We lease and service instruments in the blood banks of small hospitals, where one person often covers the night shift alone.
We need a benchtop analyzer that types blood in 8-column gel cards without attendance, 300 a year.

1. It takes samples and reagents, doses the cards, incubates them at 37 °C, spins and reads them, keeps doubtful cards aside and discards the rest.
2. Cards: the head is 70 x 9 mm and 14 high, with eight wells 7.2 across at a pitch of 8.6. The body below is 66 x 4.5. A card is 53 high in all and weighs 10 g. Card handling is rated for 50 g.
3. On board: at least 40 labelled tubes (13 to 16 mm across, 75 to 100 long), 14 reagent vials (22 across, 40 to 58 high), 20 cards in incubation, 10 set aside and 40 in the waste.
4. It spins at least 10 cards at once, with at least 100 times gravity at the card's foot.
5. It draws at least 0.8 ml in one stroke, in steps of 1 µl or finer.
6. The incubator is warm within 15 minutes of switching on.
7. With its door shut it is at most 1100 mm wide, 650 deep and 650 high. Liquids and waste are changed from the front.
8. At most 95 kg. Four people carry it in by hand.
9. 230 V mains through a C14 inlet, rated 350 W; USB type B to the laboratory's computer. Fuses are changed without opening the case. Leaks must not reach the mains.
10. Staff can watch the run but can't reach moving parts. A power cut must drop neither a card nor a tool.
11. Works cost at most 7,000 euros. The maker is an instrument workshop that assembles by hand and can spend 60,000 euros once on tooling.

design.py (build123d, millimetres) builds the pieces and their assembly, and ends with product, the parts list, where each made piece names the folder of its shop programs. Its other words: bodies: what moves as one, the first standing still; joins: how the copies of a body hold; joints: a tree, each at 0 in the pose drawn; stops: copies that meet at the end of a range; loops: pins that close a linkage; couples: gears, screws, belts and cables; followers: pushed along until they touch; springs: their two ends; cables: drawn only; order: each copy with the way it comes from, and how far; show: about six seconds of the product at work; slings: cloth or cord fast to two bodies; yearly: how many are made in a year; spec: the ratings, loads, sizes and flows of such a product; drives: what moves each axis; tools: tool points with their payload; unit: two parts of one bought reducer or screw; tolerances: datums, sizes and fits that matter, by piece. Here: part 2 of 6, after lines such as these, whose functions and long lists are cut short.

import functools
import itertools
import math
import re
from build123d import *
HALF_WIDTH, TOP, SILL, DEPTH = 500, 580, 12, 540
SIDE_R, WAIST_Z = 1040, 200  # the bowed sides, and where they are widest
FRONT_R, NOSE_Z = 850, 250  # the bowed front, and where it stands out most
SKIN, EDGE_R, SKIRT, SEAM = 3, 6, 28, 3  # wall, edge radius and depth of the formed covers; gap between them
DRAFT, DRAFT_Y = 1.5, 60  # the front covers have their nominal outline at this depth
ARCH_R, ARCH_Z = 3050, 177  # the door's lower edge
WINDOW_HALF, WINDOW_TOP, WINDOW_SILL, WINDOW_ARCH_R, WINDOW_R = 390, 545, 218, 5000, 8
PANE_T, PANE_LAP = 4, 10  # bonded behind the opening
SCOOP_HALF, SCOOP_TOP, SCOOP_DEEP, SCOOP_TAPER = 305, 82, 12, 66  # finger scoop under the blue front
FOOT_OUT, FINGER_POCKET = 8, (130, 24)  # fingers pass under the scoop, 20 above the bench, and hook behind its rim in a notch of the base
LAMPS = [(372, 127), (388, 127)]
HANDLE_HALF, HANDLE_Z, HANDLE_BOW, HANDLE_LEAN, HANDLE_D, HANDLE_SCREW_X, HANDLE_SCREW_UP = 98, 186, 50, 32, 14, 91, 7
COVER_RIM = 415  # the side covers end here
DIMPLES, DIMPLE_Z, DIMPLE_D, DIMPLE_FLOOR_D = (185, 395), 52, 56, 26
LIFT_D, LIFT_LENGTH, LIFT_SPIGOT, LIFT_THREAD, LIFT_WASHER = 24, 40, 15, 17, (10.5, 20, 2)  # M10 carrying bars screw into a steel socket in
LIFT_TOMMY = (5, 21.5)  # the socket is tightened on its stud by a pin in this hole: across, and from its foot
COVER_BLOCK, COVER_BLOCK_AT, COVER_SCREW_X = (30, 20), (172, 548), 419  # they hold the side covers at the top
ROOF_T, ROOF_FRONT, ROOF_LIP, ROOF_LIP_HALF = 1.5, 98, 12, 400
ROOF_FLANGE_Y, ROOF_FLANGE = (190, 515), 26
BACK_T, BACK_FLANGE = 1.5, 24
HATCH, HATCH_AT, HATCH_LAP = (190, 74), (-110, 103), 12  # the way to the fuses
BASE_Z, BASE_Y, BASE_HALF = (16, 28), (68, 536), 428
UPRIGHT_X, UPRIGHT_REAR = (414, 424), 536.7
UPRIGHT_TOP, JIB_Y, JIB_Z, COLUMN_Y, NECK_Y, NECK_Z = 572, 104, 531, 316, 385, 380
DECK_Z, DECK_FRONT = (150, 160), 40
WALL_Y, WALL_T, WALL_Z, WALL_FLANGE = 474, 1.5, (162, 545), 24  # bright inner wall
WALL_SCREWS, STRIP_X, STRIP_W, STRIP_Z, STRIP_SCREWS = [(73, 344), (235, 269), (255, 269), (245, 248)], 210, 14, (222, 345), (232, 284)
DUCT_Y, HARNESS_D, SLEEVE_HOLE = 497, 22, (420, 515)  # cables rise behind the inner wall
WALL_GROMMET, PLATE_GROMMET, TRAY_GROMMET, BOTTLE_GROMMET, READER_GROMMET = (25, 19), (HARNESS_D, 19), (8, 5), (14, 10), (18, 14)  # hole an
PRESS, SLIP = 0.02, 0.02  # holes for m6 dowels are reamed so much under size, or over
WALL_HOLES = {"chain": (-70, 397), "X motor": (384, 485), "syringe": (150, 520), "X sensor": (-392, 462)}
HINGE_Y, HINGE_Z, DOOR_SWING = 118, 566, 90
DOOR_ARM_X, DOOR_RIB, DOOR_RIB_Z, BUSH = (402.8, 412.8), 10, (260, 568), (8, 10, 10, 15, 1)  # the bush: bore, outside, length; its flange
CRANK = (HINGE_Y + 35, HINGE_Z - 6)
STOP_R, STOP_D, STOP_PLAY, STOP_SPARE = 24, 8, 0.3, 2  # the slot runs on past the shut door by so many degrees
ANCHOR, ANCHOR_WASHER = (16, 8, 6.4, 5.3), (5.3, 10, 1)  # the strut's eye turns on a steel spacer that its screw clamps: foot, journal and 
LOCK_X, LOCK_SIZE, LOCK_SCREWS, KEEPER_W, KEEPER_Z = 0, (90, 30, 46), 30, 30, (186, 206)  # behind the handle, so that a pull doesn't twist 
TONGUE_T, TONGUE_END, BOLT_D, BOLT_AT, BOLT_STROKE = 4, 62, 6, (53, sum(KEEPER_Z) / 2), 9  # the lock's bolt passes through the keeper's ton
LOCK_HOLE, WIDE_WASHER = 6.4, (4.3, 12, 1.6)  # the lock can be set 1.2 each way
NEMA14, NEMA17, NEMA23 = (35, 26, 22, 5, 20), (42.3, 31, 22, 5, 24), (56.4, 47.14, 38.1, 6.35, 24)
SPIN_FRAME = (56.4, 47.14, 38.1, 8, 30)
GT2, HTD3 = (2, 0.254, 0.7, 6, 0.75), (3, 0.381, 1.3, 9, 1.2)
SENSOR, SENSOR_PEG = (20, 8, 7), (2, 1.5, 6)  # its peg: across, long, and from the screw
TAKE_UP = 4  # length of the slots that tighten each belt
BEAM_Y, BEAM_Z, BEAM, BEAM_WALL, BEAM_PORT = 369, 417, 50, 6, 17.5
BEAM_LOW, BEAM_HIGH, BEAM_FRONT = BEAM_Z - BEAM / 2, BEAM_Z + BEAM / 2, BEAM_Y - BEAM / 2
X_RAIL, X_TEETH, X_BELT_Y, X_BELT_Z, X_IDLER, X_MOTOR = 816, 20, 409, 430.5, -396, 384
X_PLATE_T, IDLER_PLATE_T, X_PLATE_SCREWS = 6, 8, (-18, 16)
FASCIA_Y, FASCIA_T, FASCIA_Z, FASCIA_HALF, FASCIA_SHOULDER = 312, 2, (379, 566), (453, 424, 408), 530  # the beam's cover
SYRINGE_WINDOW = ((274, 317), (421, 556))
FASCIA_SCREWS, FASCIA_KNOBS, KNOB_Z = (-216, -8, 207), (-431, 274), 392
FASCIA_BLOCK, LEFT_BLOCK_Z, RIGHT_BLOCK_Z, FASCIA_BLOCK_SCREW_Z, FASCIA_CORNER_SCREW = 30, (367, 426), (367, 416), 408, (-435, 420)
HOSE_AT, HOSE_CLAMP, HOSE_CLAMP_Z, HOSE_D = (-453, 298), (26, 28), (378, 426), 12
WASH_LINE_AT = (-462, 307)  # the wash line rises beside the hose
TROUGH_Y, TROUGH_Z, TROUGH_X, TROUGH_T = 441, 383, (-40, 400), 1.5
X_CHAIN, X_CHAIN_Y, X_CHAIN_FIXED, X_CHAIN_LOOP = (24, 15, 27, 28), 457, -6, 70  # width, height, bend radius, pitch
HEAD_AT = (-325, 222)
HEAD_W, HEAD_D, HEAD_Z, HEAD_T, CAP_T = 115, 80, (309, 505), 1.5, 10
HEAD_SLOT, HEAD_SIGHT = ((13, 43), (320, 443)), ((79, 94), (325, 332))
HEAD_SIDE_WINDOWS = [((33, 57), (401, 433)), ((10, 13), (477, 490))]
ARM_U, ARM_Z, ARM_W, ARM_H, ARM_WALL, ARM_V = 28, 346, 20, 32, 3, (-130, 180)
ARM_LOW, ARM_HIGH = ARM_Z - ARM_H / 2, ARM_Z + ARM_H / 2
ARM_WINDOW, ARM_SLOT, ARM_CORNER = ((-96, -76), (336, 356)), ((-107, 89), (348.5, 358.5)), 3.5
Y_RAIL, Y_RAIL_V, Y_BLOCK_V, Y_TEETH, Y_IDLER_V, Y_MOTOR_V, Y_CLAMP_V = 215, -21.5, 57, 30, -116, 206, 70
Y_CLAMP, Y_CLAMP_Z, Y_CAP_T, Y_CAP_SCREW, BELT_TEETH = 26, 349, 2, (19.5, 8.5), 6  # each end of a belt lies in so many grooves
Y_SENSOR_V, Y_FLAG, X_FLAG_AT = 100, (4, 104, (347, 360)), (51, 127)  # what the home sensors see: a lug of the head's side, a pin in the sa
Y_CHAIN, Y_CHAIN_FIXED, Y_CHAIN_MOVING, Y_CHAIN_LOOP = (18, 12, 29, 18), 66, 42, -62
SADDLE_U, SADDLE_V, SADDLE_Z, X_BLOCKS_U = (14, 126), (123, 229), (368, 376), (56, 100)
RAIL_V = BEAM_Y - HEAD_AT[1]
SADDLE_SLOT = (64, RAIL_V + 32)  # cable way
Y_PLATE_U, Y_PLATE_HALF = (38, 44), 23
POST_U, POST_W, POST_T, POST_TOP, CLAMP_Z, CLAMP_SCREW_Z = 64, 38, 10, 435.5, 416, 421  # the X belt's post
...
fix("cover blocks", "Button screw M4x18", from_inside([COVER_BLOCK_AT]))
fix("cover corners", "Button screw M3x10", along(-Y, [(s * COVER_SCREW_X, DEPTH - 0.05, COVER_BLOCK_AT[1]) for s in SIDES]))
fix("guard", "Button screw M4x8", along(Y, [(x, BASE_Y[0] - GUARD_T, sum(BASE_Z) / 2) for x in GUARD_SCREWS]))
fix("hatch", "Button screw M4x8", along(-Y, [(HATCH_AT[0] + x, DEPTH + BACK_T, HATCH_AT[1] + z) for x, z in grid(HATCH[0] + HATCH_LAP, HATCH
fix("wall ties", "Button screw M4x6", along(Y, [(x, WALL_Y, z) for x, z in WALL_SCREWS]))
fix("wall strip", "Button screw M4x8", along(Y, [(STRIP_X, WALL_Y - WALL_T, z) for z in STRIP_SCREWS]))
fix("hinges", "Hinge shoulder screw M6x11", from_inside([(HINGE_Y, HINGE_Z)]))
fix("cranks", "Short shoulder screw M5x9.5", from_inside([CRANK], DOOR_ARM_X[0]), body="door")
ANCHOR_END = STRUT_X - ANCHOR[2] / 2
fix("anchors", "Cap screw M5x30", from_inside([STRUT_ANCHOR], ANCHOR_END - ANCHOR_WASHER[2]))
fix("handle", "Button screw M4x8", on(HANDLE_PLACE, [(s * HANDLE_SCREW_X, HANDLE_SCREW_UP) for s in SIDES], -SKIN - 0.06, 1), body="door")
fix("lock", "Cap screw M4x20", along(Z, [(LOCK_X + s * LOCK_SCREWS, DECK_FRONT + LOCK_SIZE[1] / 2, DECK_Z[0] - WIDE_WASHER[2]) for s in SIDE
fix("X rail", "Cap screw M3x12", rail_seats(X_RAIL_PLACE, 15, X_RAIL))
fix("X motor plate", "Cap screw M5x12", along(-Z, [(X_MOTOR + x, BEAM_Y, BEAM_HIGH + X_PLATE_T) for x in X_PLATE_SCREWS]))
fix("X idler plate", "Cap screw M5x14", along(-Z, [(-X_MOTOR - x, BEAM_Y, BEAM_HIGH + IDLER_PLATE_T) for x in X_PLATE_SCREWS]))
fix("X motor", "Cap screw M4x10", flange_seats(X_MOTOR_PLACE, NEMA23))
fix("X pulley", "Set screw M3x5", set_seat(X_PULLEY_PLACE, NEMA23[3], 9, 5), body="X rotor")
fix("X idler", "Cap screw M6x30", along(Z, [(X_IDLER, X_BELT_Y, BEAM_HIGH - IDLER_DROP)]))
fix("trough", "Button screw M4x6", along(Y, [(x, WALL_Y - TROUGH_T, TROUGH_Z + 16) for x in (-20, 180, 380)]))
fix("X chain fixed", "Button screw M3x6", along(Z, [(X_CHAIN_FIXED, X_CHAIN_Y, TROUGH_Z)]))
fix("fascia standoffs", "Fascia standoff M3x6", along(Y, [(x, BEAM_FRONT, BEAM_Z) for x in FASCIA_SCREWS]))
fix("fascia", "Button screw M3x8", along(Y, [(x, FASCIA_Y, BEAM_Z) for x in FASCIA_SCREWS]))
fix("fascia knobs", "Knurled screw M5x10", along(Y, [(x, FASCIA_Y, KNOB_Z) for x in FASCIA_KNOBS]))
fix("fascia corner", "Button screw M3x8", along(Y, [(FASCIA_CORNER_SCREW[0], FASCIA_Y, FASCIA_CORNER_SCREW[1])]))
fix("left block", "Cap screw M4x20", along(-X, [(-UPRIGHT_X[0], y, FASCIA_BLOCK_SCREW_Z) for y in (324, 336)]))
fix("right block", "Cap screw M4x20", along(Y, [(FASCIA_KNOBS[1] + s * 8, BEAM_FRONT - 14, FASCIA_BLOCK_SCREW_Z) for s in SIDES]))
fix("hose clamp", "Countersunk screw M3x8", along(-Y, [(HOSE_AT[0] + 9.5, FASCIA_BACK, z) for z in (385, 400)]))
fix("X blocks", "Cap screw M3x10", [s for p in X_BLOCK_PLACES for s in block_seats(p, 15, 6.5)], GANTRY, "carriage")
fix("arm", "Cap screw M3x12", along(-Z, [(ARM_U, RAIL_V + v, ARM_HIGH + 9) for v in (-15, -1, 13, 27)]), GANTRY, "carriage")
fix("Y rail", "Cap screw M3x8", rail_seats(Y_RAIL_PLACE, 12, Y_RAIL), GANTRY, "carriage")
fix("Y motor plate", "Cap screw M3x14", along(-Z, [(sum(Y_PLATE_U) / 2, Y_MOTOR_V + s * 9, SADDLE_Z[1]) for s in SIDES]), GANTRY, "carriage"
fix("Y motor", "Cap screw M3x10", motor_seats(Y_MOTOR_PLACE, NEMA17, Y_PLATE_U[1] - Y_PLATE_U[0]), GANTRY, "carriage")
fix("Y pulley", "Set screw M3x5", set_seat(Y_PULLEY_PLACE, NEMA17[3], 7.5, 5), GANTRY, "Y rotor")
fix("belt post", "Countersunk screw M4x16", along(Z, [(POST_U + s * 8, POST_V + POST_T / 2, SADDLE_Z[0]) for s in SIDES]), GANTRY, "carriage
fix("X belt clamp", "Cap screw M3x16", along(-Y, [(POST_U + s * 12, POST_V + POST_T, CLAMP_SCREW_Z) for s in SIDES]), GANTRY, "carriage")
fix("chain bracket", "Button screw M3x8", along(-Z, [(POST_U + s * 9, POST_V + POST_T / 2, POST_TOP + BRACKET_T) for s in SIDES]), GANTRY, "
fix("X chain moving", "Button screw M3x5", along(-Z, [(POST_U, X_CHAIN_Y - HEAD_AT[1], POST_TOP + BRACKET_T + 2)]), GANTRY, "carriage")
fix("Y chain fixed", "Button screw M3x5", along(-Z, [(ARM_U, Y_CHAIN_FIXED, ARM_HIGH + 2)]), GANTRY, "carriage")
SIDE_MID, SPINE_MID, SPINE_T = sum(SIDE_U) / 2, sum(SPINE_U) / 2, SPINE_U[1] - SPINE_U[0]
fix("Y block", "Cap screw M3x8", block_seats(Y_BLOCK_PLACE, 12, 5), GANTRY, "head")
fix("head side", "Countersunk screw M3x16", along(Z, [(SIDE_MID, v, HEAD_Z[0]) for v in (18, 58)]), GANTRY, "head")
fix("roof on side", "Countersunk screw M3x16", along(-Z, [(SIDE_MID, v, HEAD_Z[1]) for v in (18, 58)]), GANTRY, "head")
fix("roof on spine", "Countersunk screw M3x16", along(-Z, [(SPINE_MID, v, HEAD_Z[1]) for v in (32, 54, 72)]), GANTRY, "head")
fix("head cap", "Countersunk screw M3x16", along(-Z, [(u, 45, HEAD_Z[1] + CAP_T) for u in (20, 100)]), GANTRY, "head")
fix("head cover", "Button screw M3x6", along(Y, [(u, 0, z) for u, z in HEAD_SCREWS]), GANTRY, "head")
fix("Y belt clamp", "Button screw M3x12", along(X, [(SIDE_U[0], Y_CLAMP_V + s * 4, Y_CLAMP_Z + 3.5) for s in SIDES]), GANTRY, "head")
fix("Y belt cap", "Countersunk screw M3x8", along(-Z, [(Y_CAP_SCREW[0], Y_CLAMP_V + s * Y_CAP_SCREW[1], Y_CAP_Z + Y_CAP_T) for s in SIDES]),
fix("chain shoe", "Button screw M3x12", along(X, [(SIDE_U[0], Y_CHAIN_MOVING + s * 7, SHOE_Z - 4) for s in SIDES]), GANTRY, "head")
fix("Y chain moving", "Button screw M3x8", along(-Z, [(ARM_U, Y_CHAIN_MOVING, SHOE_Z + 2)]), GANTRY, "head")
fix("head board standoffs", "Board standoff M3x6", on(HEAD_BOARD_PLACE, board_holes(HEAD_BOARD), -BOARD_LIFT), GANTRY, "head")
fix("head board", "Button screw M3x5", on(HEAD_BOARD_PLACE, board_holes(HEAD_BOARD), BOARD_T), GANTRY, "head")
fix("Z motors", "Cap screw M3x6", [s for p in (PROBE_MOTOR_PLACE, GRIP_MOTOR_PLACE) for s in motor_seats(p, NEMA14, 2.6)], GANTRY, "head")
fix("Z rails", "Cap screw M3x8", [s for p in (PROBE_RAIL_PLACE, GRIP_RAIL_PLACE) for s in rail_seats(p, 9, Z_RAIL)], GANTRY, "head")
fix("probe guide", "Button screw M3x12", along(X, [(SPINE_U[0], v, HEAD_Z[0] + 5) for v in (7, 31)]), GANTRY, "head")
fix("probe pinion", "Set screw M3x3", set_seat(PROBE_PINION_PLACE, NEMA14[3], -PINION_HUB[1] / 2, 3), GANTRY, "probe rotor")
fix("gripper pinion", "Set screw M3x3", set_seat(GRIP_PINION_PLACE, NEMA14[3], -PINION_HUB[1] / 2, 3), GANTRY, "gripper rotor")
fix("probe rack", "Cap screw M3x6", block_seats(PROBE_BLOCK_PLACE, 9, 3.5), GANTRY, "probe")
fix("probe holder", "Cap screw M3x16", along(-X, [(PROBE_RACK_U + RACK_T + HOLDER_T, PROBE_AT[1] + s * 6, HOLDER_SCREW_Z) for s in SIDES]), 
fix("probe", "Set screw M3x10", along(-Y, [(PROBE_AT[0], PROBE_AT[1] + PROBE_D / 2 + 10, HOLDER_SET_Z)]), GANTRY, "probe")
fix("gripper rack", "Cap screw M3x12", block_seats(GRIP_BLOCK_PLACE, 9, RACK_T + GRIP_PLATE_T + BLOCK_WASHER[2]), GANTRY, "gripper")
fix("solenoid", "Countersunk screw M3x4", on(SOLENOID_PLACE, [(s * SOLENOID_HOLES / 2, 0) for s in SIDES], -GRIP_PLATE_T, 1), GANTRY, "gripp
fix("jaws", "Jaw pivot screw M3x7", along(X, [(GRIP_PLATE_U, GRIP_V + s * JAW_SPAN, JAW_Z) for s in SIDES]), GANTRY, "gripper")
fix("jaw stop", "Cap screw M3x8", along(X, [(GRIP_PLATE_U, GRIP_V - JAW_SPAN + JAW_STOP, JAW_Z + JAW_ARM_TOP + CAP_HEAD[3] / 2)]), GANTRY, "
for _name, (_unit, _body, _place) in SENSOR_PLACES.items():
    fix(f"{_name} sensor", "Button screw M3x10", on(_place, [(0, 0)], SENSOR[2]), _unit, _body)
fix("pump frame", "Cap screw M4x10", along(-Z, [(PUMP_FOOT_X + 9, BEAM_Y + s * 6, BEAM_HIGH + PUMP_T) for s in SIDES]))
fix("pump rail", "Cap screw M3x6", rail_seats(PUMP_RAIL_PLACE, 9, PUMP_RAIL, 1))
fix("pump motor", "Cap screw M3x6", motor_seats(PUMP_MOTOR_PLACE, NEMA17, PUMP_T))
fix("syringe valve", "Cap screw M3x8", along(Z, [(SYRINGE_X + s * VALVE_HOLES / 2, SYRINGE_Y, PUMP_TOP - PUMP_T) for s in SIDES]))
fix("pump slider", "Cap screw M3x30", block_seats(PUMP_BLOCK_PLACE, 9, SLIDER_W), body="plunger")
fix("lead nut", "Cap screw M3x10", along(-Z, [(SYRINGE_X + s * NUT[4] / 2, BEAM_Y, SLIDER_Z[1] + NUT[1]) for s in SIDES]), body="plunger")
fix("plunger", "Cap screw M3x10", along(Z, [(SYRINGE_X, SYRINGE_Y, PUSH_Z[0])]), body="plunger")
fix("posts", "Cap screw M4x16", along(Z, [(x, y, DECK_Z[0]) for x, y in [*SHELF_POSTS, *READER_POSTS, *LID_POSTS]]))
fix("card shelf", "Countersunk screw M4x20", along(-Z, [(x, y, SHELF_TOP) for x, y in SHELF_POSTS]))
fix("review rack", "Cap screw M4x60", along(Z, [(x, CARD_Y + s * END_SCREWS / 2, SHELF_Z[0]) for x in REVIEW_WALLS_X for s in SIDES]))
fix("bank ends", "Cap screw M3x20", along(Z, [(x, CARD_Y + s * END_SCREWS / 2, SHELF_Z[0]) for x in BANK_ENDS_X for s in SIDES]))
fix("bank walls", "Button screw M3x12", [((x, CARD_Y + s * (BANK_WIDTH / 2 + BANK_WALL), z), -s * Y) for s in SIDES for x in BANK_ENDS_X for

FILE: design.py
fix("heat blocks", "Countersunk screw M3x12", [((x + k * HEAT_SCREW_X, CARD_Y + s * (BANK_WIDTH / 2 + BANK_WALL), HEAT_SCREW_Z), -s * Y) for s in SIDES for x in HEAT_BLOCKS_X for k in SIDES])
CASE_X = (REVIEW_X[1] - REVIEW_WALL, BANK_X + BANK_LENGTH / 2)
fix("incubator case", "Button screw M3x8", [((x + s * CASE_T, *CASE_SCREW), -s * X) for x, s in zip(CASE_X, SIDES)])
fix("wash station", "Cap screw M3x12", along(-Z, [(WASH_AT[0], WASH_AT[1] + s * WASH_SCREW_R, SHELF_TOP + WASH_FOOT[1]) for s in SIDES]))
fix("wash drain", "Tube fitting M6x6", along(Z, [(*DRAIN_AT, SHELF_TOP)]))
fix("bin stops", "Cap screw M4x8", along(-Z, [(BIN_AT[0], BIN_AT[1] + s * (BIN[1] / 2 + 3.8), DECK_Z[1]) for s in SIDES]))
fix("damper", "Cap screw M4x16", along(Z, [(DAMPER_AT[0] + s * 20, DAMPER_AT[1], DECK_Z[0]) for s in SIDES]))
fix("reader plate", "Countersunk screw M4x16", along(-Z, [(x, y, READER_Z[1]) for x, y in READER_POSTS]))
fix("reader hood", "Button screw M3x8", [((x, READER_Y + s * (READER[1] / 2 + READER_T), sum(READER_Z) / 2), -s * Y) for s in SIDES for x in (-110, 110)])
fix("camera", "Button screw M3x5", along(-Z, [(CAMERA_X + x, READER_Y, READER_TOP) for x, _ in CAMERA_SPOTS]))
fix("backlight", "Button screw M3x6", along(-Z, [(BACKLIGHT_X, READER_Y + y, READER_TOP) for _, y in BACKLIGHT_SPOTS]))
fix("reader guide", "Button screw M3x5", along(-Z, [(READER_SLOT_X, READER_Y + s * READER_GUIDE_SCREWS, READER_TOP) for s in SIDES]))
fix("reader ties", "Button screw M4x6", along(-Z, [(x, y, READER_TOP) for x, y in READER_TIES]))
fix("mirror bracket", "Button screw M4x10", on(MIRROR_PLACE, [(x, 0) for x in ANGLE_SCREWS], ANGLE_T))
fix("scanner bracket", "Button screw M4x10", on(SCANNER_PLACE, [(x, 0) for x in ANGLE_SCREWS], ANGLE_T))
fix("scanner", "Button screw M3x8", along(BEAM_WAY, [(SCANNER_PLACE * Pos(ANGLE_T, 0, SCANNER_Z - DECK_Z[1] + z)).position for z in SCANNER_HOLES]))
fix("tab", "Button screw M4x10", along(-Z, [(TAB_AT[0], TAB_AT[1] + y, DECK_Z[1] + TAB_T) for y in (20, 31)]))

fix("housing", "Cap screw M4x12", along(-Z, [(*polar(HOUSING_SCREW_R, a), DECK_Z[1] + HOUSING_FLANGE[1]) for a in (45, 135, 225, 315)]), CAROUSEL)
fix("carousel motor", "Cap screw M3x6", motor_seats(WHEEL_MOTOR_PLACE, NEMA17, WHEEL_PLATE_T), CAROUSEL)
fix("carousel motor plate", "Cap screw M4x10", on(WHEEL_PLATE_PLACE, [(0, s * WHEEL_PLATE_SCREWS / 2) for s in SIDES], WHEEL_PLATE_T), CAROUSEL)
fix("carousel pulley", "Set screw M3x5", set_seat(WHEEL_PULLEY_PLACE, NEMA17[3], 7.5, 5), CAROUSEL, "carousel rotor")
fix("carousel wheel", "Set screw M3x5", set_seat(WHEEL_PLACE, BEARING[0], 7.5, 5), CAROUSEL, "carousel")
fix("disc", "Countersunk screw M4x12", along(-Z, [(*polar(HUB_SCREW_R, a), DISC_Z[1]) for a in (0, 90, 180, 270)]), CAROUSEL, "carousel")
fix("sectors", "Button screw M4x8", [s for p in SECTOR_PLACES for s in on(p, [polar(SECTOR_SCREW[0], a * SECTOR_SCREW[1]) for a in SIDES], DISC_Z[1] + RING_FLOOR)], CAROUSEL, "carousel")
fix("reagent posts", "Cap screw M4x16", along(Z, [(x, y, DISC_Z[0]) for x, y in REAGENT_POSTS]), CAROUSEL, "carousel")
fix("reagent plate", "Countersunk screw M4x30", along(-Z, [(x, y, REAGENT_Z[1]) for x, y in REAGENT_POSTS]), CAROUSEL, "carousel")

fix("mounts", "Rubber mount M6x18", along(-Z, [(x, y, DECK_Z[1]) for x, y in MOUNTS]), CENTRIFUGE)
fix("bowl", "Button screw M6x12", along(-Z, [(x, y, SPIN_PLATE_Z[1] + BOWL_T) for x, y in MOUNTS]), CENTRIFUGE)
fix("centrifuge motor", "Cap screw M4x10", flange_seats(SPIN_MOTOR_PLACE, SPIN_FRAME), CENTRIFUGE)
fix("unbalance sensor", "Button screw M3x12", on(UNBALANCE_PLACE, [(0, 0)], SENSOR[2]), CENTRIFUGE)
fix("rotor hub", "Set screw M5x12", set_seat(Location(), SPIN_FRAME[3], ROTOR_SET_Z, 12), CENTRIFUGE, "rotor")
fix("rotor", "Countersunk screw M4x20", along(-Z, [(*polar(ROTOR_SCREW_R, a), ROTOR_Z[1] + ROTOR_CAP_T) for a in (45, 165, 285)]), CENTRIFUGE, "rotor")
fix("lid", "Button screw M4x16", along(-Z, [(x, y, LID_Z[1]) for x, y in LID_POSTS]))

fix("cheeks", "Cap screw M4x16", along(Z, [(s * (CHEEK_X + 15), RUNNER_Y + y, BASE_Z[0]) for s in SIDES for y in (-100, 100)]))
fix("runners", "Button screw M4x8", [s for p in RUNNER_PLACES for s in on(p, CHANNEL_SPOTS, RUNNER[2] + CHEEK_T)])
fix("tray", "Button screw M4x6", [s for p in RUNNER_PLACES for s in on(p, BAR_SPOTS, -TRAY_T, 1)], body="drawer")
fix("blue front", "Button screw M4x12", along(-Y, [(s * FRONT_BLOCK_X + x, TRAY_Y[0] + TRAY_T, FRONT_BLOCK_Z) for s in SIDES for x in (-11, 11)]), body="drawer")
fix("supply", "Countersunk screw M4x12", on(Pos(*SUPPLY_AT), grid(*SUPPLY_HOLES), BASE_Z[1], 1))
fix("supply plate", "Cap screw M4x16", on(Location(), SUPPLY_PLATE_SCREWS, SUPPLY_Z))
fix("hood posts", "Hood standoff M4x6", on(Location(), HOOD_POSTS, SUPPLY_Z))
fix("hood roof", "Button screw M4x8", on(Location(), HOOD_POSTS, SUPPLY_Z + HOOD_POST + HOOD_T))
fix("hood foot", "Button screw M4x16", on(Location(), [(x, SUPPLY_Y[0] + 6) for x in HOOD_SCREWS], SUPPLY_Z + HOOD_T))
fix("waste standoffs", "Board standoff M3x6", on(Pos(*WASTE_AT), grid(*WASTE_SCREWS), BASE_Z[1]))
fix("waste shelf", "Countersunk screw M3x8", on(Pos(*WASTE_AT), grid(*WASTE_SCREWS), WASTE_Z))
fix("board standoffs", "Board standoff M3x6", [s for p, size in BOARD_PLACES for s in on(p, board_holes(size), -BOARD_LIFT)])
fix("boards", "Button screw M3x5", [s for p, size in BOARD_PLACES for s in on(p, board_holes(size), BOARD_T)])
fix("servo driver", "Button screw M4x8", on(Pos(*SERVO_AT, BASE_Z[1]), [(s * (SERVO[0] / 2 + 5), 0) for s in SIDES], 2))
fix("drawer contact", "Button screw M4x8", on(Pos(*CONTACT_AT, BASE_Z[1]), CONTACT_SPOTS, 2))
# the screws that pass the pumps' tray are set in sealant
fix("pumps", "Button screw M4x12", [s for p in PUMPS_AT for s in on(Pos(*p, WET_Z), [(0, s * (PUMP_SIZE[1] / 2 + 5)) for s in SIDES], 2)])
fix("manifold", "Cap screw M4x25", on(Pos(*MANIFOLD_AT, WET_Z), [(s * 9, s * (MANIFOLD[1] / 2 - 6)) for s in SIDES], MANIFOLD[2]))
fix("leak sensor", "Button screw M3x10", on(Pos(*LEAK_AT, WET_Z), LEAK_SPOTS, 2))
fix("manifold outlet", "Tube fitting M6x6", along(Y, [(MANIFOLD_AT[0], MANIFOLD_AT[1] - MANIFOLD[1] / 2, WET_Z + MANIFOLD[2] / 2)]))
fix("manifold inlets", "Tube fitting M6x6", along(X, [(MANIFOLD_AT[0] - MANIFOLD[0] / 2, p.position.Y, WET_Z + 5) for p in VALVE_PLACES]))
fix("valves", "Cap screw M3x10", [s for p in VALVE_PLACES for s in on(p, VALVE_SPOTS, 3)])
fix("fans", "Button screw M4x10", [s for p in FAN_PLACES for s in on(p, grid(FAN_HOLES, FAN_HOLES), -BACK_T, 1)])
fix("inlet", "Countersunk screw M3x8", on(INLET_PLACE, [(s * INLET_HOLES / 2, 0) for s in SIDES], 3))
fix("earth", "Button screw M4x8", on(Location(), EARTH_AT.values(), SUPPLY_Z + 1 + LOCK_WASHER[2]))
fix("deck earth", "Button screw M4x8", on(EARTH_PLACES[-1], [(0, 0)], 1 + LOCK_WASHER[2]))

# Dowels: across, long, the point where each starts and the way that it is driven, unit, body, and the piece that it is pressed into
DOWELS = {
    "base": (4, 20, along(-Z, [(s * sum(UPRIGHT_X) / 2, y, BASE_Z[0] + 20) for s in SIDES for y in (90, 510)]), CABINET, "frame", ["Base plate-1"] * 4),
    "deck": (4, 20, from_outside([(y, DECK_MID) for y in (230, 420)]), CABINET, "frame", ["Upright-1"] * 2 + ["Upright-2"] * 2),
    "beam": (3, 20, from_outside([(BEAM_Y + s * (BEAM - BEAM_WALL) / 2, BEAM_Z) for s in SIDES]), CABINET, "frame", ["Upright-1"] * 2 + ["Upright-2"] * 2),
    "arm": (3, 16, along(-Z, [(ARM_U, RAIL_V + v, ARM_HIGH - ARM_WALL + 16) for v in (-8, 20)]), GANTRY, "carriage", ["Saddle-1"] * 2),
    "X flag": (4, 14, along(-Z, [(*X_FLAG_AT, SADDLE_Z[0] + 14)]), GANTRY, "carriage", ["Saddle-1"]),
    "gripper stop": (4, 14, along(X, [(SPINE_U[1] - 14, GRIP_STOP_V, GRIP_STOP_Z)]), GANTRY, "head", ["Head spine-1"]),
}


def thread_of(piece):
    d, length = re.search(r"M(\d+)x([\d.]+)", piece).groups()
    return int(d), float(length)


def seats_of(name, place=None):
    """The seats of a set, in the coordinates of its unit or of a piece that stands there at place."""
    back = Location() if place is None else place.inverse()
    return [back * at(point, -way) for point, way in SCREWS[name][1]]


def cut_at(name, profile, place):
    with Locations(*seats_of(name, place)):
        add(spun(profile), mode=CUT)


def clearance(name, sunk=0, place=None):
    """Clearance holes for a set; countersunk as its screws ask, or counterbored up to sunk above the seat."""
    d, length = thread_of(SCREWS[name][0])
    r, head = CLEARANCE[d] / 2, CAP_HEAD[d] / 2 + 0.25
    if SCREWS[name][0].startswith("Countersunk"):
        mouth = [(r, r - 1.12 * d), (1.12 * d, 0), (0, 0)]
    else:
        mouth = [(r, 0), (head, 0), (head, sunk), (0, sunk)] if sunk else [(r, 0.5), (0, 0.5)]
    cut_at(name, [(0, -length), (r, -length), *mouth], place)


def thread_profile(d, depth):
    """A blind tapped hole under z = 0: the thread, the drill's run-out and its point."""
    core, end = (d - PITCH[d]) / 2, -depth - 2 * PITCH[d]
    return [(0, 0), (0, end - core * tan(31)), (core, end), (core, -depth), (d / 2, -depth), (d / 2, 0)]

def tapped(name, through=0, place=None):
    """Tapped holes for a set: blind, or right through to that far from the seat."""
    d, length = thread_of(SCREWS[name][0])
    cut_at(name, [(0, 0), (0, -through), (d / 2, -through), (d / 2, 0)] if through else thread_profile(d, length + 2 * PITCH[d]), place)


def reamed(name, fit, blind=False, back=False):
    """Holes for a set of dowels, so much over size. back: a blind one lies behind the point where the dowel ends."""
    d, length, seats, *_ = DOWELS[name]
    r, core = (d + fit) / 2, (d - 0.2) / 2
    end = [(r, -length - 1), (core, -length - 1), (core, -length - 1.5), (0, -length - 1.5 - core * tan(31))] if blind else [(r, -length - 1), (0, -length - 1)]
    with Locations(*[at(point + way * length, way) if back else at(point, -way) for point, way in seats]):
        add(spun([(0, 1), (r, 1), *end]), mode=CUT)


def sensor_holes(name, place, through, unit=Location()):
    """For a sensor's screw and its peg."""
    r, depth = SENSOR_PEG[0] / 2 + 0.05, 3.5
    tapped(f"{name} sensor", through, unit.inverse())
    with Locations(unit * place * Pos(SENSOR_PEG[2], 0, 0)):
        add(spun([(0, 0), (r, 0), (r, -depth), (0, -depth - r * tan(31))]), mode=CUT)


def clinch_holes(name):
    d, length = thread_of(SCREWS[name][0])
    cut_at(name, [(0, 0), (0, -length), (CLINCH[d][0] / 2, -length), (CLINCH[d][0] / 2, 0)], None)


# ================================================================ skin


def drafted_round(x, z, r, sign=1):
    """A round prism along y with the covers' draft: it widens toward the back, or narrows with sign -1."""
    near, far = -20, 140
    with BuildPart(mode=Mode.PRIVATE) as prism:
        with Locations(at((x, near, z), Y, (0, 0, 1) if x else (1, 0, 0))):
            Cone(r + sign * (near - DRAFT_Y) * tan(DRAFT), r + sign * (far - DRAFT_Y) * tan(DRAFT), far - near, align=(Align.CENTER, Align.CENTER, Align.MIN))
    return prism.part


def behind_front(inset=0, shift=0):
    """All that lies behind the bowed front, inset under its face or shifted back."""
    with BuildPart(mode=Mode.PRIVATE) as room:
        with Locations(at((0, FRONT_R + shift, NOSE_Z), X, Y)):
            Cylinder(FRONT_R - inset, 4 * HALF_WIDTH)
    return room.part


def scoop(inset):
    top, foot = Vector(0, front_y(SCOOP_TOP), SCOOP_TOP), Vector(0, front_y(SILL) + SCOOP_DEEP, SILL)
    inward = X.cross(foot - top).normalized()
    with BuildPart(mode=Mode.PRIVATE) as hollow:
        with BuildSketch(Plane(origin=foot + inward * inset, x_dir=X, z_dir=-inward)):
            oblong(about(0, 2 * (SCOOP_HALF + inset * tan(45 - SCOOP_TAPER / 2))), (-30, 100))
        extrude(amount=30, taper=-SCOOP_TAPER)
    return hollow.part


@functools.cache
def front_body(upper, inset, radius=EDGE_R):
    """The solid of the door (upper) or of the blue front, inset under its outer face; square at the back."""
    back = 120 + inset
    edge, lean = (TOP - inset, tan(DRAFT)) if upper else (SILL + inset, -tan(DRAFT))
    arch = ARCH_R + inset if upper else ARCH_R - SEAM - inset
    with BuildPart() as body:
        with BuildSketch(Plane.YZ):
            far = SILL if upper else NOSE_Z
            add(outline([(-10, far), (back, far), (back, edge + (back - DRAFT_Y) * lean), (-10, edge - (10 + DRAFT_Y) * lean)]))
        extrude(amount=HALF_WIDTH + 20, both=True)
        for s in SIDES:
            add(drafted_round(s * (HALF_WIDTH - SIDE_R), WAIST_Z, SIDE_R - inset), mode=KEEP)
        add(drafted_round(0, ARCH_Z - ARCH_R, arch, -1 if upper else 1), mode=CUT if upper else KEEP)
        add(behind_front(inset), mode=KEEP)
        if not upper:
            add(scoop(inset), mode=CUT)
        walls = body.faces().filter_by(lambda f: f.normal_at().Y > -0.5)
        fillet([e for e in walls.edges() if e.bounding_box().min.Y < back - 1], radius - inset)
    return body.part


def window_outline(grow):
    with BuildSketch(mode=Mode.PRIVATE) as window:
        oblong((-WINDOW_HALF - grow, WINDOW_HALF + grow), (ARCH_Z, WINDOW_TOP + grow))
        with Locations((0, WINDOW_SILL - WINDOW_ARCH_R)):
            Circle(WINDOW_ARCH_R - grow, mode=CUT)
        fillet(window.vertices(), WINDOW_R + grow)
    return window.sketch


def make_door():
    with BuildPart() as door:
        add(front_body(True, 0))
        add(front_body(True, SKIN), mode=CUT)
        add(behind_front(shift=SKIRT), mode=CUT)
        with BuildSketch(facing(100)):
            add(window_outline(0))
        extrude(amount=110, mode=CUT)
        clearance("handle")
    return door.part


def make_window_pane():
    with BuildPart(mode=Mode.PRIVATE) as plug:
        with BuildSketch(facing(100)):
            add(window_outline(PANE_LAP))
        extrude(amount=110)
        add(behind_front(SKIN), mode=KEEP)
    with BuildPart() as pane:
        thicken(min(plug.faces(), key=lambda f: f.normal_at().Y), -PANE_T)
    return pane.part


def make_blue_front():
    with BuildPart() as front:
        add(front_body(False, 0))
        add(front_body(False, SKIN), mode=CUT)
        add(behind_front(shift=SKIRT), mode=CUT)
        for x, z in LAMPS:
            rod((x, 0, z), Y, 3.1, 20, CUT)
    return front.part


HANDLE_R = (HANDLE_HALF**2 + HANDLE_BOW**2) / (2 * HANDLE_BOW)
HANDLE_SWEEP = 2 * math.degrees(math.asin(HANDLE_HALF / HANDLE_R)) + 24  # as bent, before its feet are milled
HANDLE_PLANE = Plane(origin=(0, 0, 0), x_dir=X, z_dir=(0, -math.sin(math.radians(HANDLE_LEAN)), math.cos(math.radians(HANDLE_LEAN))))


def make_handle():
    """Its feet lie on z = 0; y is up the door."""
    with BuildPart() as handle:
        with BuildLine(HANDLE_PLANE) as bow:
            CenterArc((0, HANDLE_BOW - HANDLE_R), HANDLE_R, 90 - HANDLE_SWEEP / 2, HANDLE_SWEEP)
        with BuildSketch(Plane(origin=bow.line @ 0, z_dir=bow.line % 0)):
            Circle(HANDLE_D / 2)
        sweep(path=bow.line)
        split(bisect_by=Plane.XY)
        tapped("handle", place=HANDLE_PLACE)
    return handle.part


@functools.cache
def side_body(inset):
    """The solid of the right side cover, inset under its outer face."""
    rim, floor = COVER_RIM - 2 * inset, UPRIGHT_X[1] + LIFT_LENGTH + SKIN - inset
    crown = HALF_WIDTH + 5
    near, far = (inset + (x - COVER_RIM) * tan(DRAFT) for x in (rim, crown))
    with BuildPart() as body:
        with BuildSketch(level(0)):
            add(outline([(rim, 0), (crown, 0), (crown, DEPTH - far), (rim, DEPTH - near)]))
        extrude(amount=TOP)
        with BuildSketch(facing(DEPTH)):
            add(outline([(rim, SILL + near), (crown, SILL + far), (crown, TOP - far), (rim, TOP - near)]))
        extrude(amount=DEPTH, mode=KEEP)
        with Locations(at((rim, FRONT_R + SKIRT + 1, NOSE_Z), X, Y)):
            Cone(FRONT_R - near, FRONT_R - far, crown - rim, align=(Align.CENTER, Align.CENTER, Align.MIN), mode=KEEP)
        with Locations(at((HALF_WIDTH - SIDE_R, 0, WAIST_Z), Y, -X)):
            Cylinder(SIDE_R - inset, 4 * DEPTH, mode=KEEP)
        fillet([e for e in body.edges() if e.bounding_box().max.X > rim + 1], EDGE_R - inset)
        slope = (DIMPLE_D - DIMPLE_FLOOR_D) / 2 / (side_x(DIMPLE_Z) - floor - inset)
        r = DIMPLE_FLOOR_D / 2 + inset * (math.hypot(1, slope) - slope)
        with BuildPart(mode=Mode.PRIVATE) as dimple:
            add(spun([(0, 0), (r, 0), (r + 35 * slope, 35), (0, 35)]))
            fillet(dimple.edges().group_by(Axis.Z)[0], EDGE_R + inset)
        with Locations(*[at((floor, y, DIMPLE_Z), X, Y) for y in DIMPLES]):
            add(dimple.part, mode=CUT)
    return body.part


@functools.cache
def make_right_cover():
    with BuildPart() as cover:
        add(side_body(0))
        add(side_body(SKIN), mode=CUT)
        for y in DIMPLES:
            rod((UPRIGHT_X[1], y, DIMPLE_Z), X, LIFT_SPIGOT + 0.6, 2 * LIFT_LENGTH, CUT)
        clearance("cover corners")
    return cover.part


def make_left_cover():
    return mirror(make_right_cover(), about=Plane.YZ)


def make_lifting_socket():
    """Its foot stands on z = 0; its spigot passes the side cover."""
    r, spigot, top, core = LIFT_D / 2, LIFT_SPIGOT / 2, LIFT_LENGTH + SKIN - 0.1, (10 - PITCH[10]) / 2
    with BuildPart() as socket:
        add(spun([(5, 0), (r - 0.5, 0), (r, 0.5), (r, LIFT_LENGTH), (spigot, LIFT_LENGTH), (spigot, top - 0.5), (spigot - 0.5, top), (5, top),
                  (5, top - LIFT_THREAD), (core, top - LIFT_THREAD), (core, LIFT_THREAD), (5, LIFT_THREAD)]))
        rod((0, 0, LIFT_TOMMY[1]), X, LIFT_TOMMY[0], LIFT_D, CUT)
    return socket.part


def make_cover_block():
    """Drawn as the right one."""
    with BuildPart() as spacer:
        block((UPRIGHT_X[1], HALF_WIDTH), *map(about, COVER_BLOCK_AT, COVER_BLOCK))
        with Locations(at((HALF_WIDTH - SIDE_R, 0, WAIST_Z), Y, -X)):
            Cylinder(SIDE_R - SKIN, 4 * DEPTH, mode=KEEP)
        tapped("cover blocks", through=30)
    return spacer.part


def make_top_cover():
    half, bend, rear = UPRIGHT_X[0], 2 * ROOF_T, DEPTH - BACK_T - 0.3
    with BuildPart() as cover:
        with BuildSketch(Plane.YZ):
            add(folded([(ROOF_FRONT, TOP - ROOF_LIP), (ROOF_FRONT, TOP), (rear, TOP), (rear, TOP - ROOF_LIP)], ROOF_T, ROOF_T))
        extrude(amount=ROOF_LIP_HALF, both=True)
        with BuildSketch(facing(ROOF_FLANGE_Y[1])):
            add(folded([(-half, TOP - ROOF_FLANGE), (-half, TOP), (half, TOP), (half, TOP - ROOF_FLANGE)], ROOF_T, ROOF_T))
        extrude(amount=ROOF_FLANGE_Y[1] - ROOF_FLANGE_Y[0])
        with BuildSketch(level(TOP)):  # the flat corners, with a relief at each end of a bend
            oblong((-half + bend, half - bend), (ROOF_FRONT + bend, rear - bend))
            for s in SIDES:
                oblong((s * (ROOF_LIP_HALF + 2), s * half), (ROOF_FRONT, ROOF_FLANGE_Y[0] - 2))
                oblong((s * (ROOF_LIP_HALF + 2), s * half), (ROOF_FLANGE_Y[1] + 2, rear))
        extrude(amount=-ROOF_T)
        clinch_holes("top cover")
    return cover.part


def make_rear_panel():
    half = UPRIGHT_X[0]
    with BuildPart() as panel:
        with BuildSketch(level(BASE_Z[1] + 1)):
            add(folded([(-half, DEPTH - BACK_FLANGE), (-half, DEPTH), (half, DEPTH), (half, DEPTH - BACK_FLANGE)], BACK_T, BACK_T))
        extrude(amount=TOP - 2 - BASE_Z[1] - 1)
        with BuildSketch(facing(DEPTH + 1)):
            for x in FANS_X:  # fan guards
                for k in range(-4, 5):
                    with Locations((x, FAN_Z + 8 * k)):
                        SlotOverall(2 * math.sqrt(38**2 - (8 * k) ** 2), 5)
            with Locations((-300, FAN_Z)):  # air inlet
                with GridLocations(70, 9, 2, 8):
                    SlotOverall(60, 5)
            with Locations(INLET_AT):
                RectangleRounded(*INLET_CUT, 2)
            with Locations(*[(MAIN_BOARD_AT[0] + x, BOARD_Z + BOARD_T + 5.5) for x in USB_X]):  # USB type B
                RectangleRounded(14, 13, 1)
            with Locations(HATCH_AT):
                RectangleRounded(*HATCH, 4)
        extrude(amount=3, mode=CUT)
        clinch_holes("rear panel")
        clinch_holes("hatch")
        rod(*EARTH_STUD_SEAT, EARTH_STUD[0], BACK_T, CUT)
        for name in ("fans", "inlet"):
            clearance(name)
    return panel.part


def make_fuse_hatch():
    with BuildPart() as hatch:
        with BuildSketch(facing(DEPTH + BACK_T)):
            with Locations(HATCH_AT):
                RectangleRounded(HATCH[0] + 2 * HATCH_LAP, HATCH[1] + 2 * HATCH_LAP, 4)
        extrude(amount=BACK_T)
        clearance("hatch")
    return hatch.part


def make_anchor_spacer():
    """Its foot stands on z = 0."""
    (foot, journal, length, bore), top = ANCHOR, UPRIGHT_X[0] - ANCHOR_END
    return spun([(bore / 2, 0), (foot / 2, 0), (foot / 2, top - length), (journal / 2, top - length), (journal / 2, top - 0.3), (journal / 2 - 0.3, top), (bore / 2, top)])


def make_door_arm():
    """A gooseneck about its pivot, the origin, with a rib that runs down the door; x and y are the cabinet's depth and height."""
    def local(y, z):
        return y - HINGE_Y, z - HINGE_Z

    crank, (low, high) = local(*CRANK), DOOR_RIB_Z
    with BuildPart() as arm:
        with BuildSketch():
            oblong((-HINGE_Y, -40), (low - HINGE_Z, -30))
            with Locations(local(FRONT_R, NOSE_Z)):
                Circle(FRONT_R - SKIN - DOOR_RIB, mode=CUT)
            add(outline([(-100, -44), (14, -44), (crank[0] + 9, crank[1] - 6), (crank[0] + 9, 9), (-9, 9), (-9, -30), (-20, -30), (-31, -14), local(87, high), local(18, high)], 4))
            with Locations(local(FRONT_R, NOSE_Z)):
                Circle(FRONT_R - SKIN, mode=KEEP)
            with BuildLine(mode=Mode.PRIVATE) as way:
                CenterArc((0, 0), STOP_R, -90 - STOP_SPARE, DOOR_SWING + STOP_SPARE - math.degrees(STOP_PLAY / STOP_R))
            SlotArc(way.edge(), STOP_D + 2 * STOP_PLAY, mode=CUT)
            Circle(BUSH[1] / 2, mode=CUT)
            with Locations(crank):
                Circle(2.5, mode=CUT)
        extrude(amount=DOOR_ARM_X[1] - DOOR_ARM_X[0])
    return arm.part


def make_lock_keeper():
    """Its block shuts against the lock, and its tongue, about x = 0, takes the bolt."""
    with BuildPart() as keeper:
        with BuildSketch(across(-TONGUE_T / 2)) as tongue:
            oblong((0, TONGUE_END), KEEPER_Z)
            fillet(tongue.vertices().group_by(Axis.X)[-1], 6)
            with Locations(BOLT_AT):
                Circle(BOLT_D / 2 + 0.75, mode=CUT)
        extrude(amount=TONGUE_T)
        block((-TONGUE_T / 2, KEEPER_W - TONGUE_T / 2), (0, DECK_FRONT), KEEPER_Z)
        add(behind_front(SKIN), mode=KEEP)
    return keeper.part


def make_front_block():
    with BuildPart() as spacer:
        block(about(0, FRONT_BLOCK[0]), (0, TRAY_Y[0]), about(FRONT_BLOCK_Z, FRONT_BLOCK[1]))
        add(behind_front(SKIN), mode=KEEP)
        tapped("blue front", place=Pos(FRONT_BLOCK_X, 0, 0))
    return spacer.part


# ================================================================ frame


def make_base_plate():
    t = BASE_Z[1] - BASE_Z[0]
    with BuildPart() as base:
        with BuildSketch(level(BASE_Z[0])):
            oblong((-BASE_HALF, BASE_HALF), BASE_Y, 4)
            oblong(about(0, 2 * FINGER_POCKET[0]), about(BASE_Y[0], 2 * FINGER_POCKET[1]), 10, CUT)
        extrude(amount=t)
        for name in ("uprights", "cheeks"):
            clearance(name)
        for name in ("feet", "board standoffs", "waste standoffs", "servo driver", "drawer contact", "pumps", "manifold", "leak sensor", "supply plate", "hood foot"):
            tapped(name, through=40)
        tapped("guard")
        reamed("base", -PRESS)
    return base.part


def make_upright():
    """Drawn for the right side; the left one is the same plate."""
    low, rear = BASE_Z[1], UPRIGHT_REAR
    with BuildPart() as upright:
        with BuildSketch(across(UPRIGHT_X[0])):
            add(outline([(BASE_Y[0], low), (rear, low), (rear, UPRIGHT_TOP), (JIB_Y, UPRIGHT_TOP), (JIB_Y, JIB_Z), (COLUMN_Y, JIB_Z), (COLUMN_Y, NECK_Z),
                         (NECK_Y, NECK_Z - 20), (NECK_Y, DECK_Z[1] + 4), (BASE_Y[0], DECK_Z[1] + 4)], 5))
            oblong((215, 365), (75, 130), 12, CUT)
            with Locations((HINGE_Y, HINGE_Z - STOP_R)):
                Circle((STOP_D - PRESS) / 2, mode=CUT)
            with Locations(SLEEVE_HOLE):
                Circle(HARNESS_D / 2, mode=CUT)
        extrude(amount=UPRIGHT_X[1] - UPRIGHT_X[0])
        tapped("uprights")
        tapped("cover corners")
        for name in ("deck", "beam", "inner wall", "rear panel", "top cover", "cover blocks"):
            clearance(name)
        clearance("left block", place=LEFT_UPRIGHT)
        tapped("hinges", through=12)
        tapped("lifting sockets", through=12)
        tapped("anchors", through=35)
        reamed("base", SLIP, blind=True, back=True)
        for name in ("deck", "beam"):
            reamed(name, -PRESS)
    return upright.part


LEFT_UPRIGHT = Pos(-sum(UPRIGHT_X), 0, 0)

def make_deck():
    with BuildPart() as deck:
        with BuildSketch(level(DECK_Z[0])):
            oblong((-UPRIGHT_X[0], UPRIGHT_X[0]), (DECK_FRONT, DEPTH - BACK_FLANGE - 2), 3)
            with Locations(*DECK_HOLES.values()):
                Circle(HARNESS_D / 2, mode=CUT)
            oblong(*BIN_HOLE, 3, CUT)
            with Locations(*[(p.X, p.Y) for p, _ in SCREWS["lock"][1]]):  # wide holes, to set the lock to the door
                Circle(LOCK_HOLE / 2, mode=CUT)
            with Locations(CENTRIFUGE_AT):
                Circle(46, mode=CUT)
            with Locations(CAROUSEL_AT):
                Circle(HOUSING_D / 2 + 0.2, mode=CUT)
                with Locations(polar(WHEEL_CENTRES, WHEEL_ANGLE)):
                    Circle(WHEEL_HOLE / 2, mode=CUT)
        extrude(amount=DECK_Z[1] - DECK_Z[0])
        tapped("deck")
        reamed("deck", SLIP, blind=True)
        for name in ("posts", "damper"):
            clearance(name)
        for name in ("tab", "mirror bracket", "scanner bracket", "bin stops", "deck earth"):
            tapped(name, through=20)
        tapped("mounts", through=20, place=CENTRIFUGE.inverse())
        for name in ("housing", "carousel motor plate"):
            tapped(name, through=20, place=CAROUSEL.inverse())
        sensor_holes("carousel", SENSOR_PLACES["carousel"][2], 20, CAROUSEL)
    return deck.part


def make_inner_wall():
    half = UPRIGHT_X[0]
    with BuildPart() as wall:
        with BuildSketch(level(WALL_Z[0])):
            add(folded([(half, WALL_Y + WALL_FLANGE), (half, WALL_Y), (-half, WALL_Y), (-half, WALL_Y + WALL_FLANGE)], WALL_T, 1.5 * WALL_T))
        extrude(amount=WALL_Z[1] - WALL_Z[0])
        with BuildSketch(facing(WALL_Y + 2)):  # cable ways
            with Locations(*WALL_HOLES.values()):
                Circle(WALL_GROMMET[0] / 2)
        extrude(amount=3, mode=CUT)
        clinch_holes("inner wall")
        clinch_holes("trough")
        for name in ("wall ties", "wall strip"):
            clearance(name)
    return wall.part


def make_wall_strip():
    with BuildPart() as strip:
        with BuildSketch(facing(WALL_Y)):
            oblong(about(STRIP_X, STRIP_W), STRIP_Z, 2)
        extrude(amount=WALL_T)
        clearance("wall strip")
    return strip.part


def beam_hollow():
    inner, flat = BEAM / 2 - BEAM_WALL, 9
    return [(inner, -flat), (inner, flat), (flat, inner), (-flat, inner), (-inner, flat), (-inner, -flat), (-flat, -inner), (flat, -inner)]


def make_beam():
    with BuildPart() as beam:
        with BuildSketch(Plane.YZ):
            with Locations((BEAM_Y, BEAM_Z)):
                Rectangle(BEAM, BEAM)
                add(outline(beam_hollow()), mode=CUT)
        extrude(amount=UPRIGHT_X[0], both=True)
        tapped("beam")
        reamed("beam", SLIP, blind=True)
        sensor_holes("X", SENSOR_PLACES["X"][2], 0)
        for name in ("X rail", "X motor plate", "X idler plate", "pump frame", "fascia standoffs", "right block"):
            tapped(name, through=24)
    return beam.part


def make_fascia():
    (low, high), (foot, shoulder, neck) = FASCIA_Z, FASCIA_HALF
    right = [(foot, low), (shoulder, FASCIA_SHOULDER), (neck, FASCIA_SHOULDER), (neck, high)]
    with BuildPart() as fascia:
        with BuildSketch(facing(FASCIA_BACK)):
            add(outline(right + [(-x, z) for x, z in right[::-1]], 2))
            oblong(*SYRINGE_WINDOW, 1, CUT)
        extrude(amount=FASCIA_T)
        for name in ("fascia", "fascia knobs", "fascia corner", "hose clamp"):
            clearance(name)
    return fascia.part


def make_left_fascia_block():
    with BuildPart() as spacer:
        block((-UPRIGHT_X[1] - FASCIA_BLOCK, -UPRIGHT_X[1]), (FASCIA_BACK, BEAM_FRONT), LEFT_BLOCK_Z)
        tapped("left block")
        tapped("fascia corner")
        tapped("fascia knobs")
    return spacer.part


def make_right_fascia_block():
    with BuildPart() as spacer:
        block(about(FASCIA_KNOBS[1], FASCIA_BLOCK), (FASCIA_BACK, BEAM_FRONT), RIGHT_BLOCK_Z)
        clearance("right block", sunk=20)
        tapped("fascia knobs")
    return spacer.part


def make_hose_clamp():
    with BuildPart() as clamp:
        with BuildSketch(level(HOSE_CLAMP_Z[0])):
            with Locations(HOSE_AT):
                RectangleRounded(*HOSE_CLAMP, 1.5)
            with Locations((HOSE_AT[0] - 2, HOSE_AT[1] - 2)):
                Circle(HOSE_D / 2 + 0.25, mode=CUT)
            with Locations(WASH_LINE_AT):
                Circle(2.1, mode=CUT)
        extrude(amount=HOSE_CLAMP_Z[1] - HOSE_CLAMP_Z[0])
        tapped("hose clamp")
    return clamp.part


def make_chain_trough():
    with BuildPart() as trough:
        with BuildSketch(across(TROUGH_X[0])):
            add(folded([(WALL_Y, TROUGH_Z + 24), (WALL_Y, TROUGH_Z), (TROUGH_Y, TROUGH_Z)], TROUGH_T, TROUGH_T))
        extrude(amount=TROUGH_X[1] - TROUGH_X[0])
        clearance("trough")
        clearance("X chain fixed")
    return trough.part


# ================================================================ X and Y axes but for the arm


def make_x_motor_plate():
    with BuildPart() as plate:
        with BuildSketch(level(BEAM_HIGH)):
            oblong(about(X_MOTOR, 59), (BEAM_FRONT + 12, X_BELT_Y + 29.5), 3)
            with Locations((X_MOTOR, X_BELT_Y)):
                Circle(NEMA23[2] / 2 + 0.15, mode=CUT)
        extrude(amount=X_PLATE_T)
        clearance("X motor plate")
        tapped("X motor", through=20)
    return plate.part


def make_x_idler_plate():
    with BuildPart() as plate:
        with BuildSketch(level(BEAM_HIGH)):
            add(outline([(-412, BEAM_FRONT + 12), (-354, BEAM_FRONT + 12), (-354, BEAM_Y + 20), (X_IDLER + 12, X_BELT_Y + 10), (-412, X_BELT_Y + 10)], 3))
            with Locations(*[(p.X, p.Y) for p, _ in SCREWS["X idler plate"][1]]):  # slots to tighten the belt
                SlotCenterToCenter(TAKE_UP, CLEARANCE[5], mode=CUT)
        extrude(amount=IDLER_PLATE_T)
        tapped("X idler", through=30)
    return plate.part


def make_saddle():
    with BuildPart() as saddle:
        with BuildSketch(level(SADDLE_Z[0])):
            (left, right), (front, back), tail = SADDLE_U, SADDLE_V, POST_U + POST_W / 2 + 3
            add(outline([(left, front), (right, front), (right, RAIL_V + 22), (tail, POST_V), (tail, back), (32, back), (left, ARM_V[1] + 4)], 4))
            with Locations(SADDLE_SLOT):
                SlotOverall(24, 12, mode=CUT)
            with Locations(*[(p.X, p.Y + 0.5) for p, _ in SCREWS["Y motor plate"][1]]):  # slots to tighten the belt
                SlotCenterToCenter(TAKE_UP, CLEARANCE[3], rotation=90, mode=CUT)
        extrude(amount=SADDLE_Z[1] - SADDLE_Z[0])
        block(about(ARM_U, ARM_W), (SADDLE_V[0], ARM_V[1]), (ARM_HIGH, SADDLE_Z[0]))
        clearance("arm", sunk=6)
        clearance("X blocks", sunk=2)
        clearance("belt post")
        for name in ("arm", "X flag"):
            reamed(name, -PRESS)
    return saddle.part


def make_belt_post():
    with BuildPart() as post:
        block(about(POST_U, POST_W), (POST_V, POST_V + POST_T), (SADDLE_Z[1], POST_TOP))
        tapped("belt post")
        tapped("chain bracket")
        clearance("X belt clamp")
    return post.part


def make_x_belt_clamp():
    """Its grooves take the teeth of the belt's two ends."""
    step = X_BELT_Z - HTD3[3] / 2 - 1.5
    with BuildPart() as clamp:
        block(about(POST_U, POST_W), (POST_V - 7, POST_V), (CLAMP_Z, POST_TOP))
        block(about(POST_U, POST_W), (POST_V - HTD3[2], POST_V), (step, POST_TOP), CUT)
        with BuildSketch(facing(POST_V)):
            with Locations((POST_U, POST_TOP)):
                with GridLocations(HTD3[0], 1, 2 * BELT_TEETH, 1):
                    SlotOverall(2 * (POST_TOP - step - 0.3), 2, rotation=90)
        extrude(amount=HTD3[2] + HTD3[4], mode=CUT)
        tapped("X belt clamp", through=20)
    return clamp.part


def make_chain_bracket():
    with BuildPart() as bracket:
        with BuildSketch(level(POST_TOP)):
            oblong(about(POST_U, POST_W), (POST_V, X_CHAIN_Y - HEAD_AT[1] + X_CHAIN[0] / 2), 2)
        extrude(amount=BRACKET_T)
        clearance("chain bracket")
        tapped("X chain moving", through=8)
    return bracket.part


def make_arm():
    with BuildPart() as arm:
        with BuildSketch(facing(ARM_V[1])):
            with Locations((ARM_U, ARM_Z)):
                Rectangle(ARM_W, ARM_H)
                Rectangle(ARM_W - 2 * ARM_WALL, ARM_H - 2 * ARM_WALL, mode=CUT)
        extrude(amount=ARM_V[1] - ARM_V[0])
        for opening, reach in ((ARM_WINDOW, ARM_W), (ARM_SLOT, -ARM_W)):  # inspection window; way of the belt clamp
            with BuildSketch(across(ARM_U)):
                oblong(*opening, ARM_CORNER)
            extrude(amount=reach, mode=CUT)
        rod((ARM_U - ARM_W, Y_IDLER_V, ARM_Z), X, 5 - PRESS, 2 * ARM_W, CUT)
        for name in ("arm", "Y rail", "Y chain fixed"):
            tapped(name, through=16)
        sensor_holes("Y", SENSOR_PLACES["Y"][2], 16)
        reamed("arm", SLIP)
    return arm.part


def make_y_motor_plate():
    with BuildPart() as plate:
        with BuildSketch(across(Y_PLATE_U[0])):
            oblong(about(Y_MOTOR_V, 2 * Y_PLATE_HALF + 2), (ARM_Z - 22, SADDLE_Z[0]), 1)
            with Locations((Y_MOTOR_V, ARM_Z)):
                Circle(NEMA17[2] / 2 + 0.25, mode=CUT)
        extrude(amount=Y_PLATE_U[1] - Y_PLATE_U[0])
        clearance("Y motor")
        tapped("Y motor plate")
    return plate.part


def make_y_belt_clamp():
    """The belt's ends are drawn out through the arm's slot, laid in its grooves and shut in by the cap; then it is pushed in."""
    step, end = ARM_U - GT2[3] / 2 - 1, ARM_U + GT2[3] / 2 + 1
    with BuildPart() as clamp:
        block((SIDE_U[1], end), about(Y_CLAMP_V, Y_CLAMP), (Y_CLAMP_Z, Y_CAP_Z))
        block((step, end), about(Y_CLAMP_V, Y_CLAMP), (Y_BELT_TOP, Y_CAP_Z), CUT)
        with BuildSketch(level(Y_BELT_TOP)):
            with Locations((end, Y_CLAMP_V)):
                with GridLocations(1, GT2[0], 1, 2 * BELT_TEETH):
                    SlotOverall(2 * (end - step - 0.2), 0.6 * GT2[0])
        extrude(amount=-GT2[4], mode=CUT)
        tapped("Y belt clamp")
        tapped("Y belt cap", through=12)
    return clamp.part


def make_y_belt_cap():
    with BuildPart() as cap:
        with BuildSketch(level(Y_CAP_Z)):
            oblong((SIDE_U[1] + 3, ARM_U + GT2[3] / 2 + 1), about(Y_CLAMP_V, Y_CLAMP), 1)
        extrude(amount=Y_CAP_T)
        clearance("Y belt cap")
    return cap.part


# ================================================================ head


def make_head_foot():
    with BuildPart() as foot:
        with BuildSketch(level(HEAD_Z[0])):
            oblong(FOOT_U, FRAME_V, 2)
        extrude(amount=FOOT_TOP - HEAD_Z[0])
        clearance("Y block", sunk=5)
        clearance("head side")
        tapped("head cover")
    return foot.part


def make_head_side():
    (front, back), (flag_t, flag_end, (low, high)) = (FRAME_V[0] + 1, FRAME_V[1]), Y_FLAG
    with BuildPart() as side:
        with BuildSketch(across(SIDE_U[0])):
            add(outline([(front, FOOT_TOP), (back, FOOT_TOP), (back, low), (flag_end, low), (flag_end, high), (back, high), (back, ROOF_Z), (front, ROOF_Z)], inner=5.5))
            oblong((16, 50), (340, 400), 8, CUT)
        extrude(amount=SIDE_U[1] - SIDE_U[0])
        block((SIDE_U[0] + flag_t, SIDE_U[1]), (back, flag_end), (FOOT_TOP, ROOF_Z), CUT)  # the lug passes 3 from the sensor
        for name in ("head side", "roof on side"):
            tapped(name)
        for name in ("Y belt clamp", "chain shoe"):
            clearance(name)
        tapped("head board standoffs", through=8)
    return side.part


def make_head_roof():
    with BuildPart() as roof:
        with BuildSketch(level(ROOF_Z)):
            oblong((FOOT_U[0], HEAD_W - FOOT_U[0]), FRAME_V, 2)
            for window in RACK_WINDOWS:
                oblong(*window, 3, CUT)
        extrude(amount=HEAD_Z[1] - ROOF_Z)
        for name in ("roof on side", "roof on spine"):
            clearance(name)
        seat = MAGNET[0] / 2 + 0.05
        with Locations(*[(u, v, ROOF_Z) for u, v in MAGNETS_AT]):
            add(spun([(0, 0), (seat, 0), (seat, MAGNET[1]), (0, MAGNET[1] + seat * tan(31))]), mode=CUT)
        tapped("head cap", through=24)
        tapped("head cover")
    return roof.part


def make_head_spine():
    with BuildPart() as spine:
        with BuildSketch(across(SPINE_U[0])):
            oblong((FRAME_V[0] + 0.5, FRAME_V[1]), (HEAD_Z[0], ROOF_Z))
            with Locations(PROBE_PINION, GRIP_PINION):
                Circle(NEMA14[2] / 2 + 0.1, mode=CUT)
            with Locations((43, 468)):  # cable way
                SlotOverall(24, 14, rotation=90, mode=CUT)
        extrude(amount=SPINE_T)
        clearance("Z motors", sunk=4)
        clearance("probe guide")
        tapped("roof on spine")
        tapped("Z rails", through=14)
        for name in ("probe", "gripper", "card"):
            sensor_holes(name, SENSOR_PLACES[name][2], 14)
        reamed("gripper stop", -PRESS)
    return spine.part


def make_head_cover():
    with BuildPart() as cover:
        with BuildSketch(level(HEAD_Z[0])):
            add(folded([(HEAD_W, HEAD_D), (HEAD_W, 0), (0, 0), (0, HEAD_D)], HEAD_T, HEAD_T))
        extrude(amount=HEAD_Z[1] - HEAD_Z[0])
        with BuildSketch(facing(HEAD_T)):
            oblong(*HEAD_SLOT)
            oblong(*HEAD_SIGHT)
        extrude(amount=HEAD_T, mode=CUT)
        with BuildSketch(across(HEAD_W - HEAD_T)):
            for window in HEAD_SIDE_WINDOWS:
                oblong(*window)
        extrude(amount=HEAD_T, mode=CUT)
        clearance("head cover")
    return cover.part


def make_head_cap():
    with BuildPart() as cap:
        with BuildSketch(level(HEAD_Z[1])):
            oblong((-3, HEAD_W + 1), (-1, HEAD_D), 3)
            for window in RACK_WINDOWS:
                oblong(*window, 3, CUT)
        extrude(amount=CAP_T)
        clearance("head cap")
    return cap.part


def make_chain_shoe():
    with BuildPart() as shoe:
        block((SIDE_U[1], ARM_U + Y_CHAIN[0] / 2), about(Y_CHAIN_MOVING, 24), (SHOE_Z - 8, SHOE_Z))
        tapped("chain shoe")
        tapped("Y chain moving", through=12)
    return shoe.part

def make_probe_guide():
    """It guards the parked tip and stops the probe's holder; the needle does not touch it."""
    with BuildPart() as guide:
        with BuildSketch(level(HEAD_Z[0])):
            oblong((SPINE_U[1], HEAD_W - 3), (HEAD_T, GUIDE_V))
            oblong((PROBE_RACK_U - 1.5, PROBE_RACK_U + RACK_T + 1.5), (13.5, 28), 2.5, CUT)
            with Locations(PROBE_AT):
                Circle(PROBE_WAY / 2, mode=CUT)
        extrude(amount=GUIDE_TOP - HEAD_Z[0])
        tapped("probe guide")
        tapped("head cover")
    return guide.part


def rack_pitch_line(pinion, toward):
    return pinion[0] - toward * PINION_R
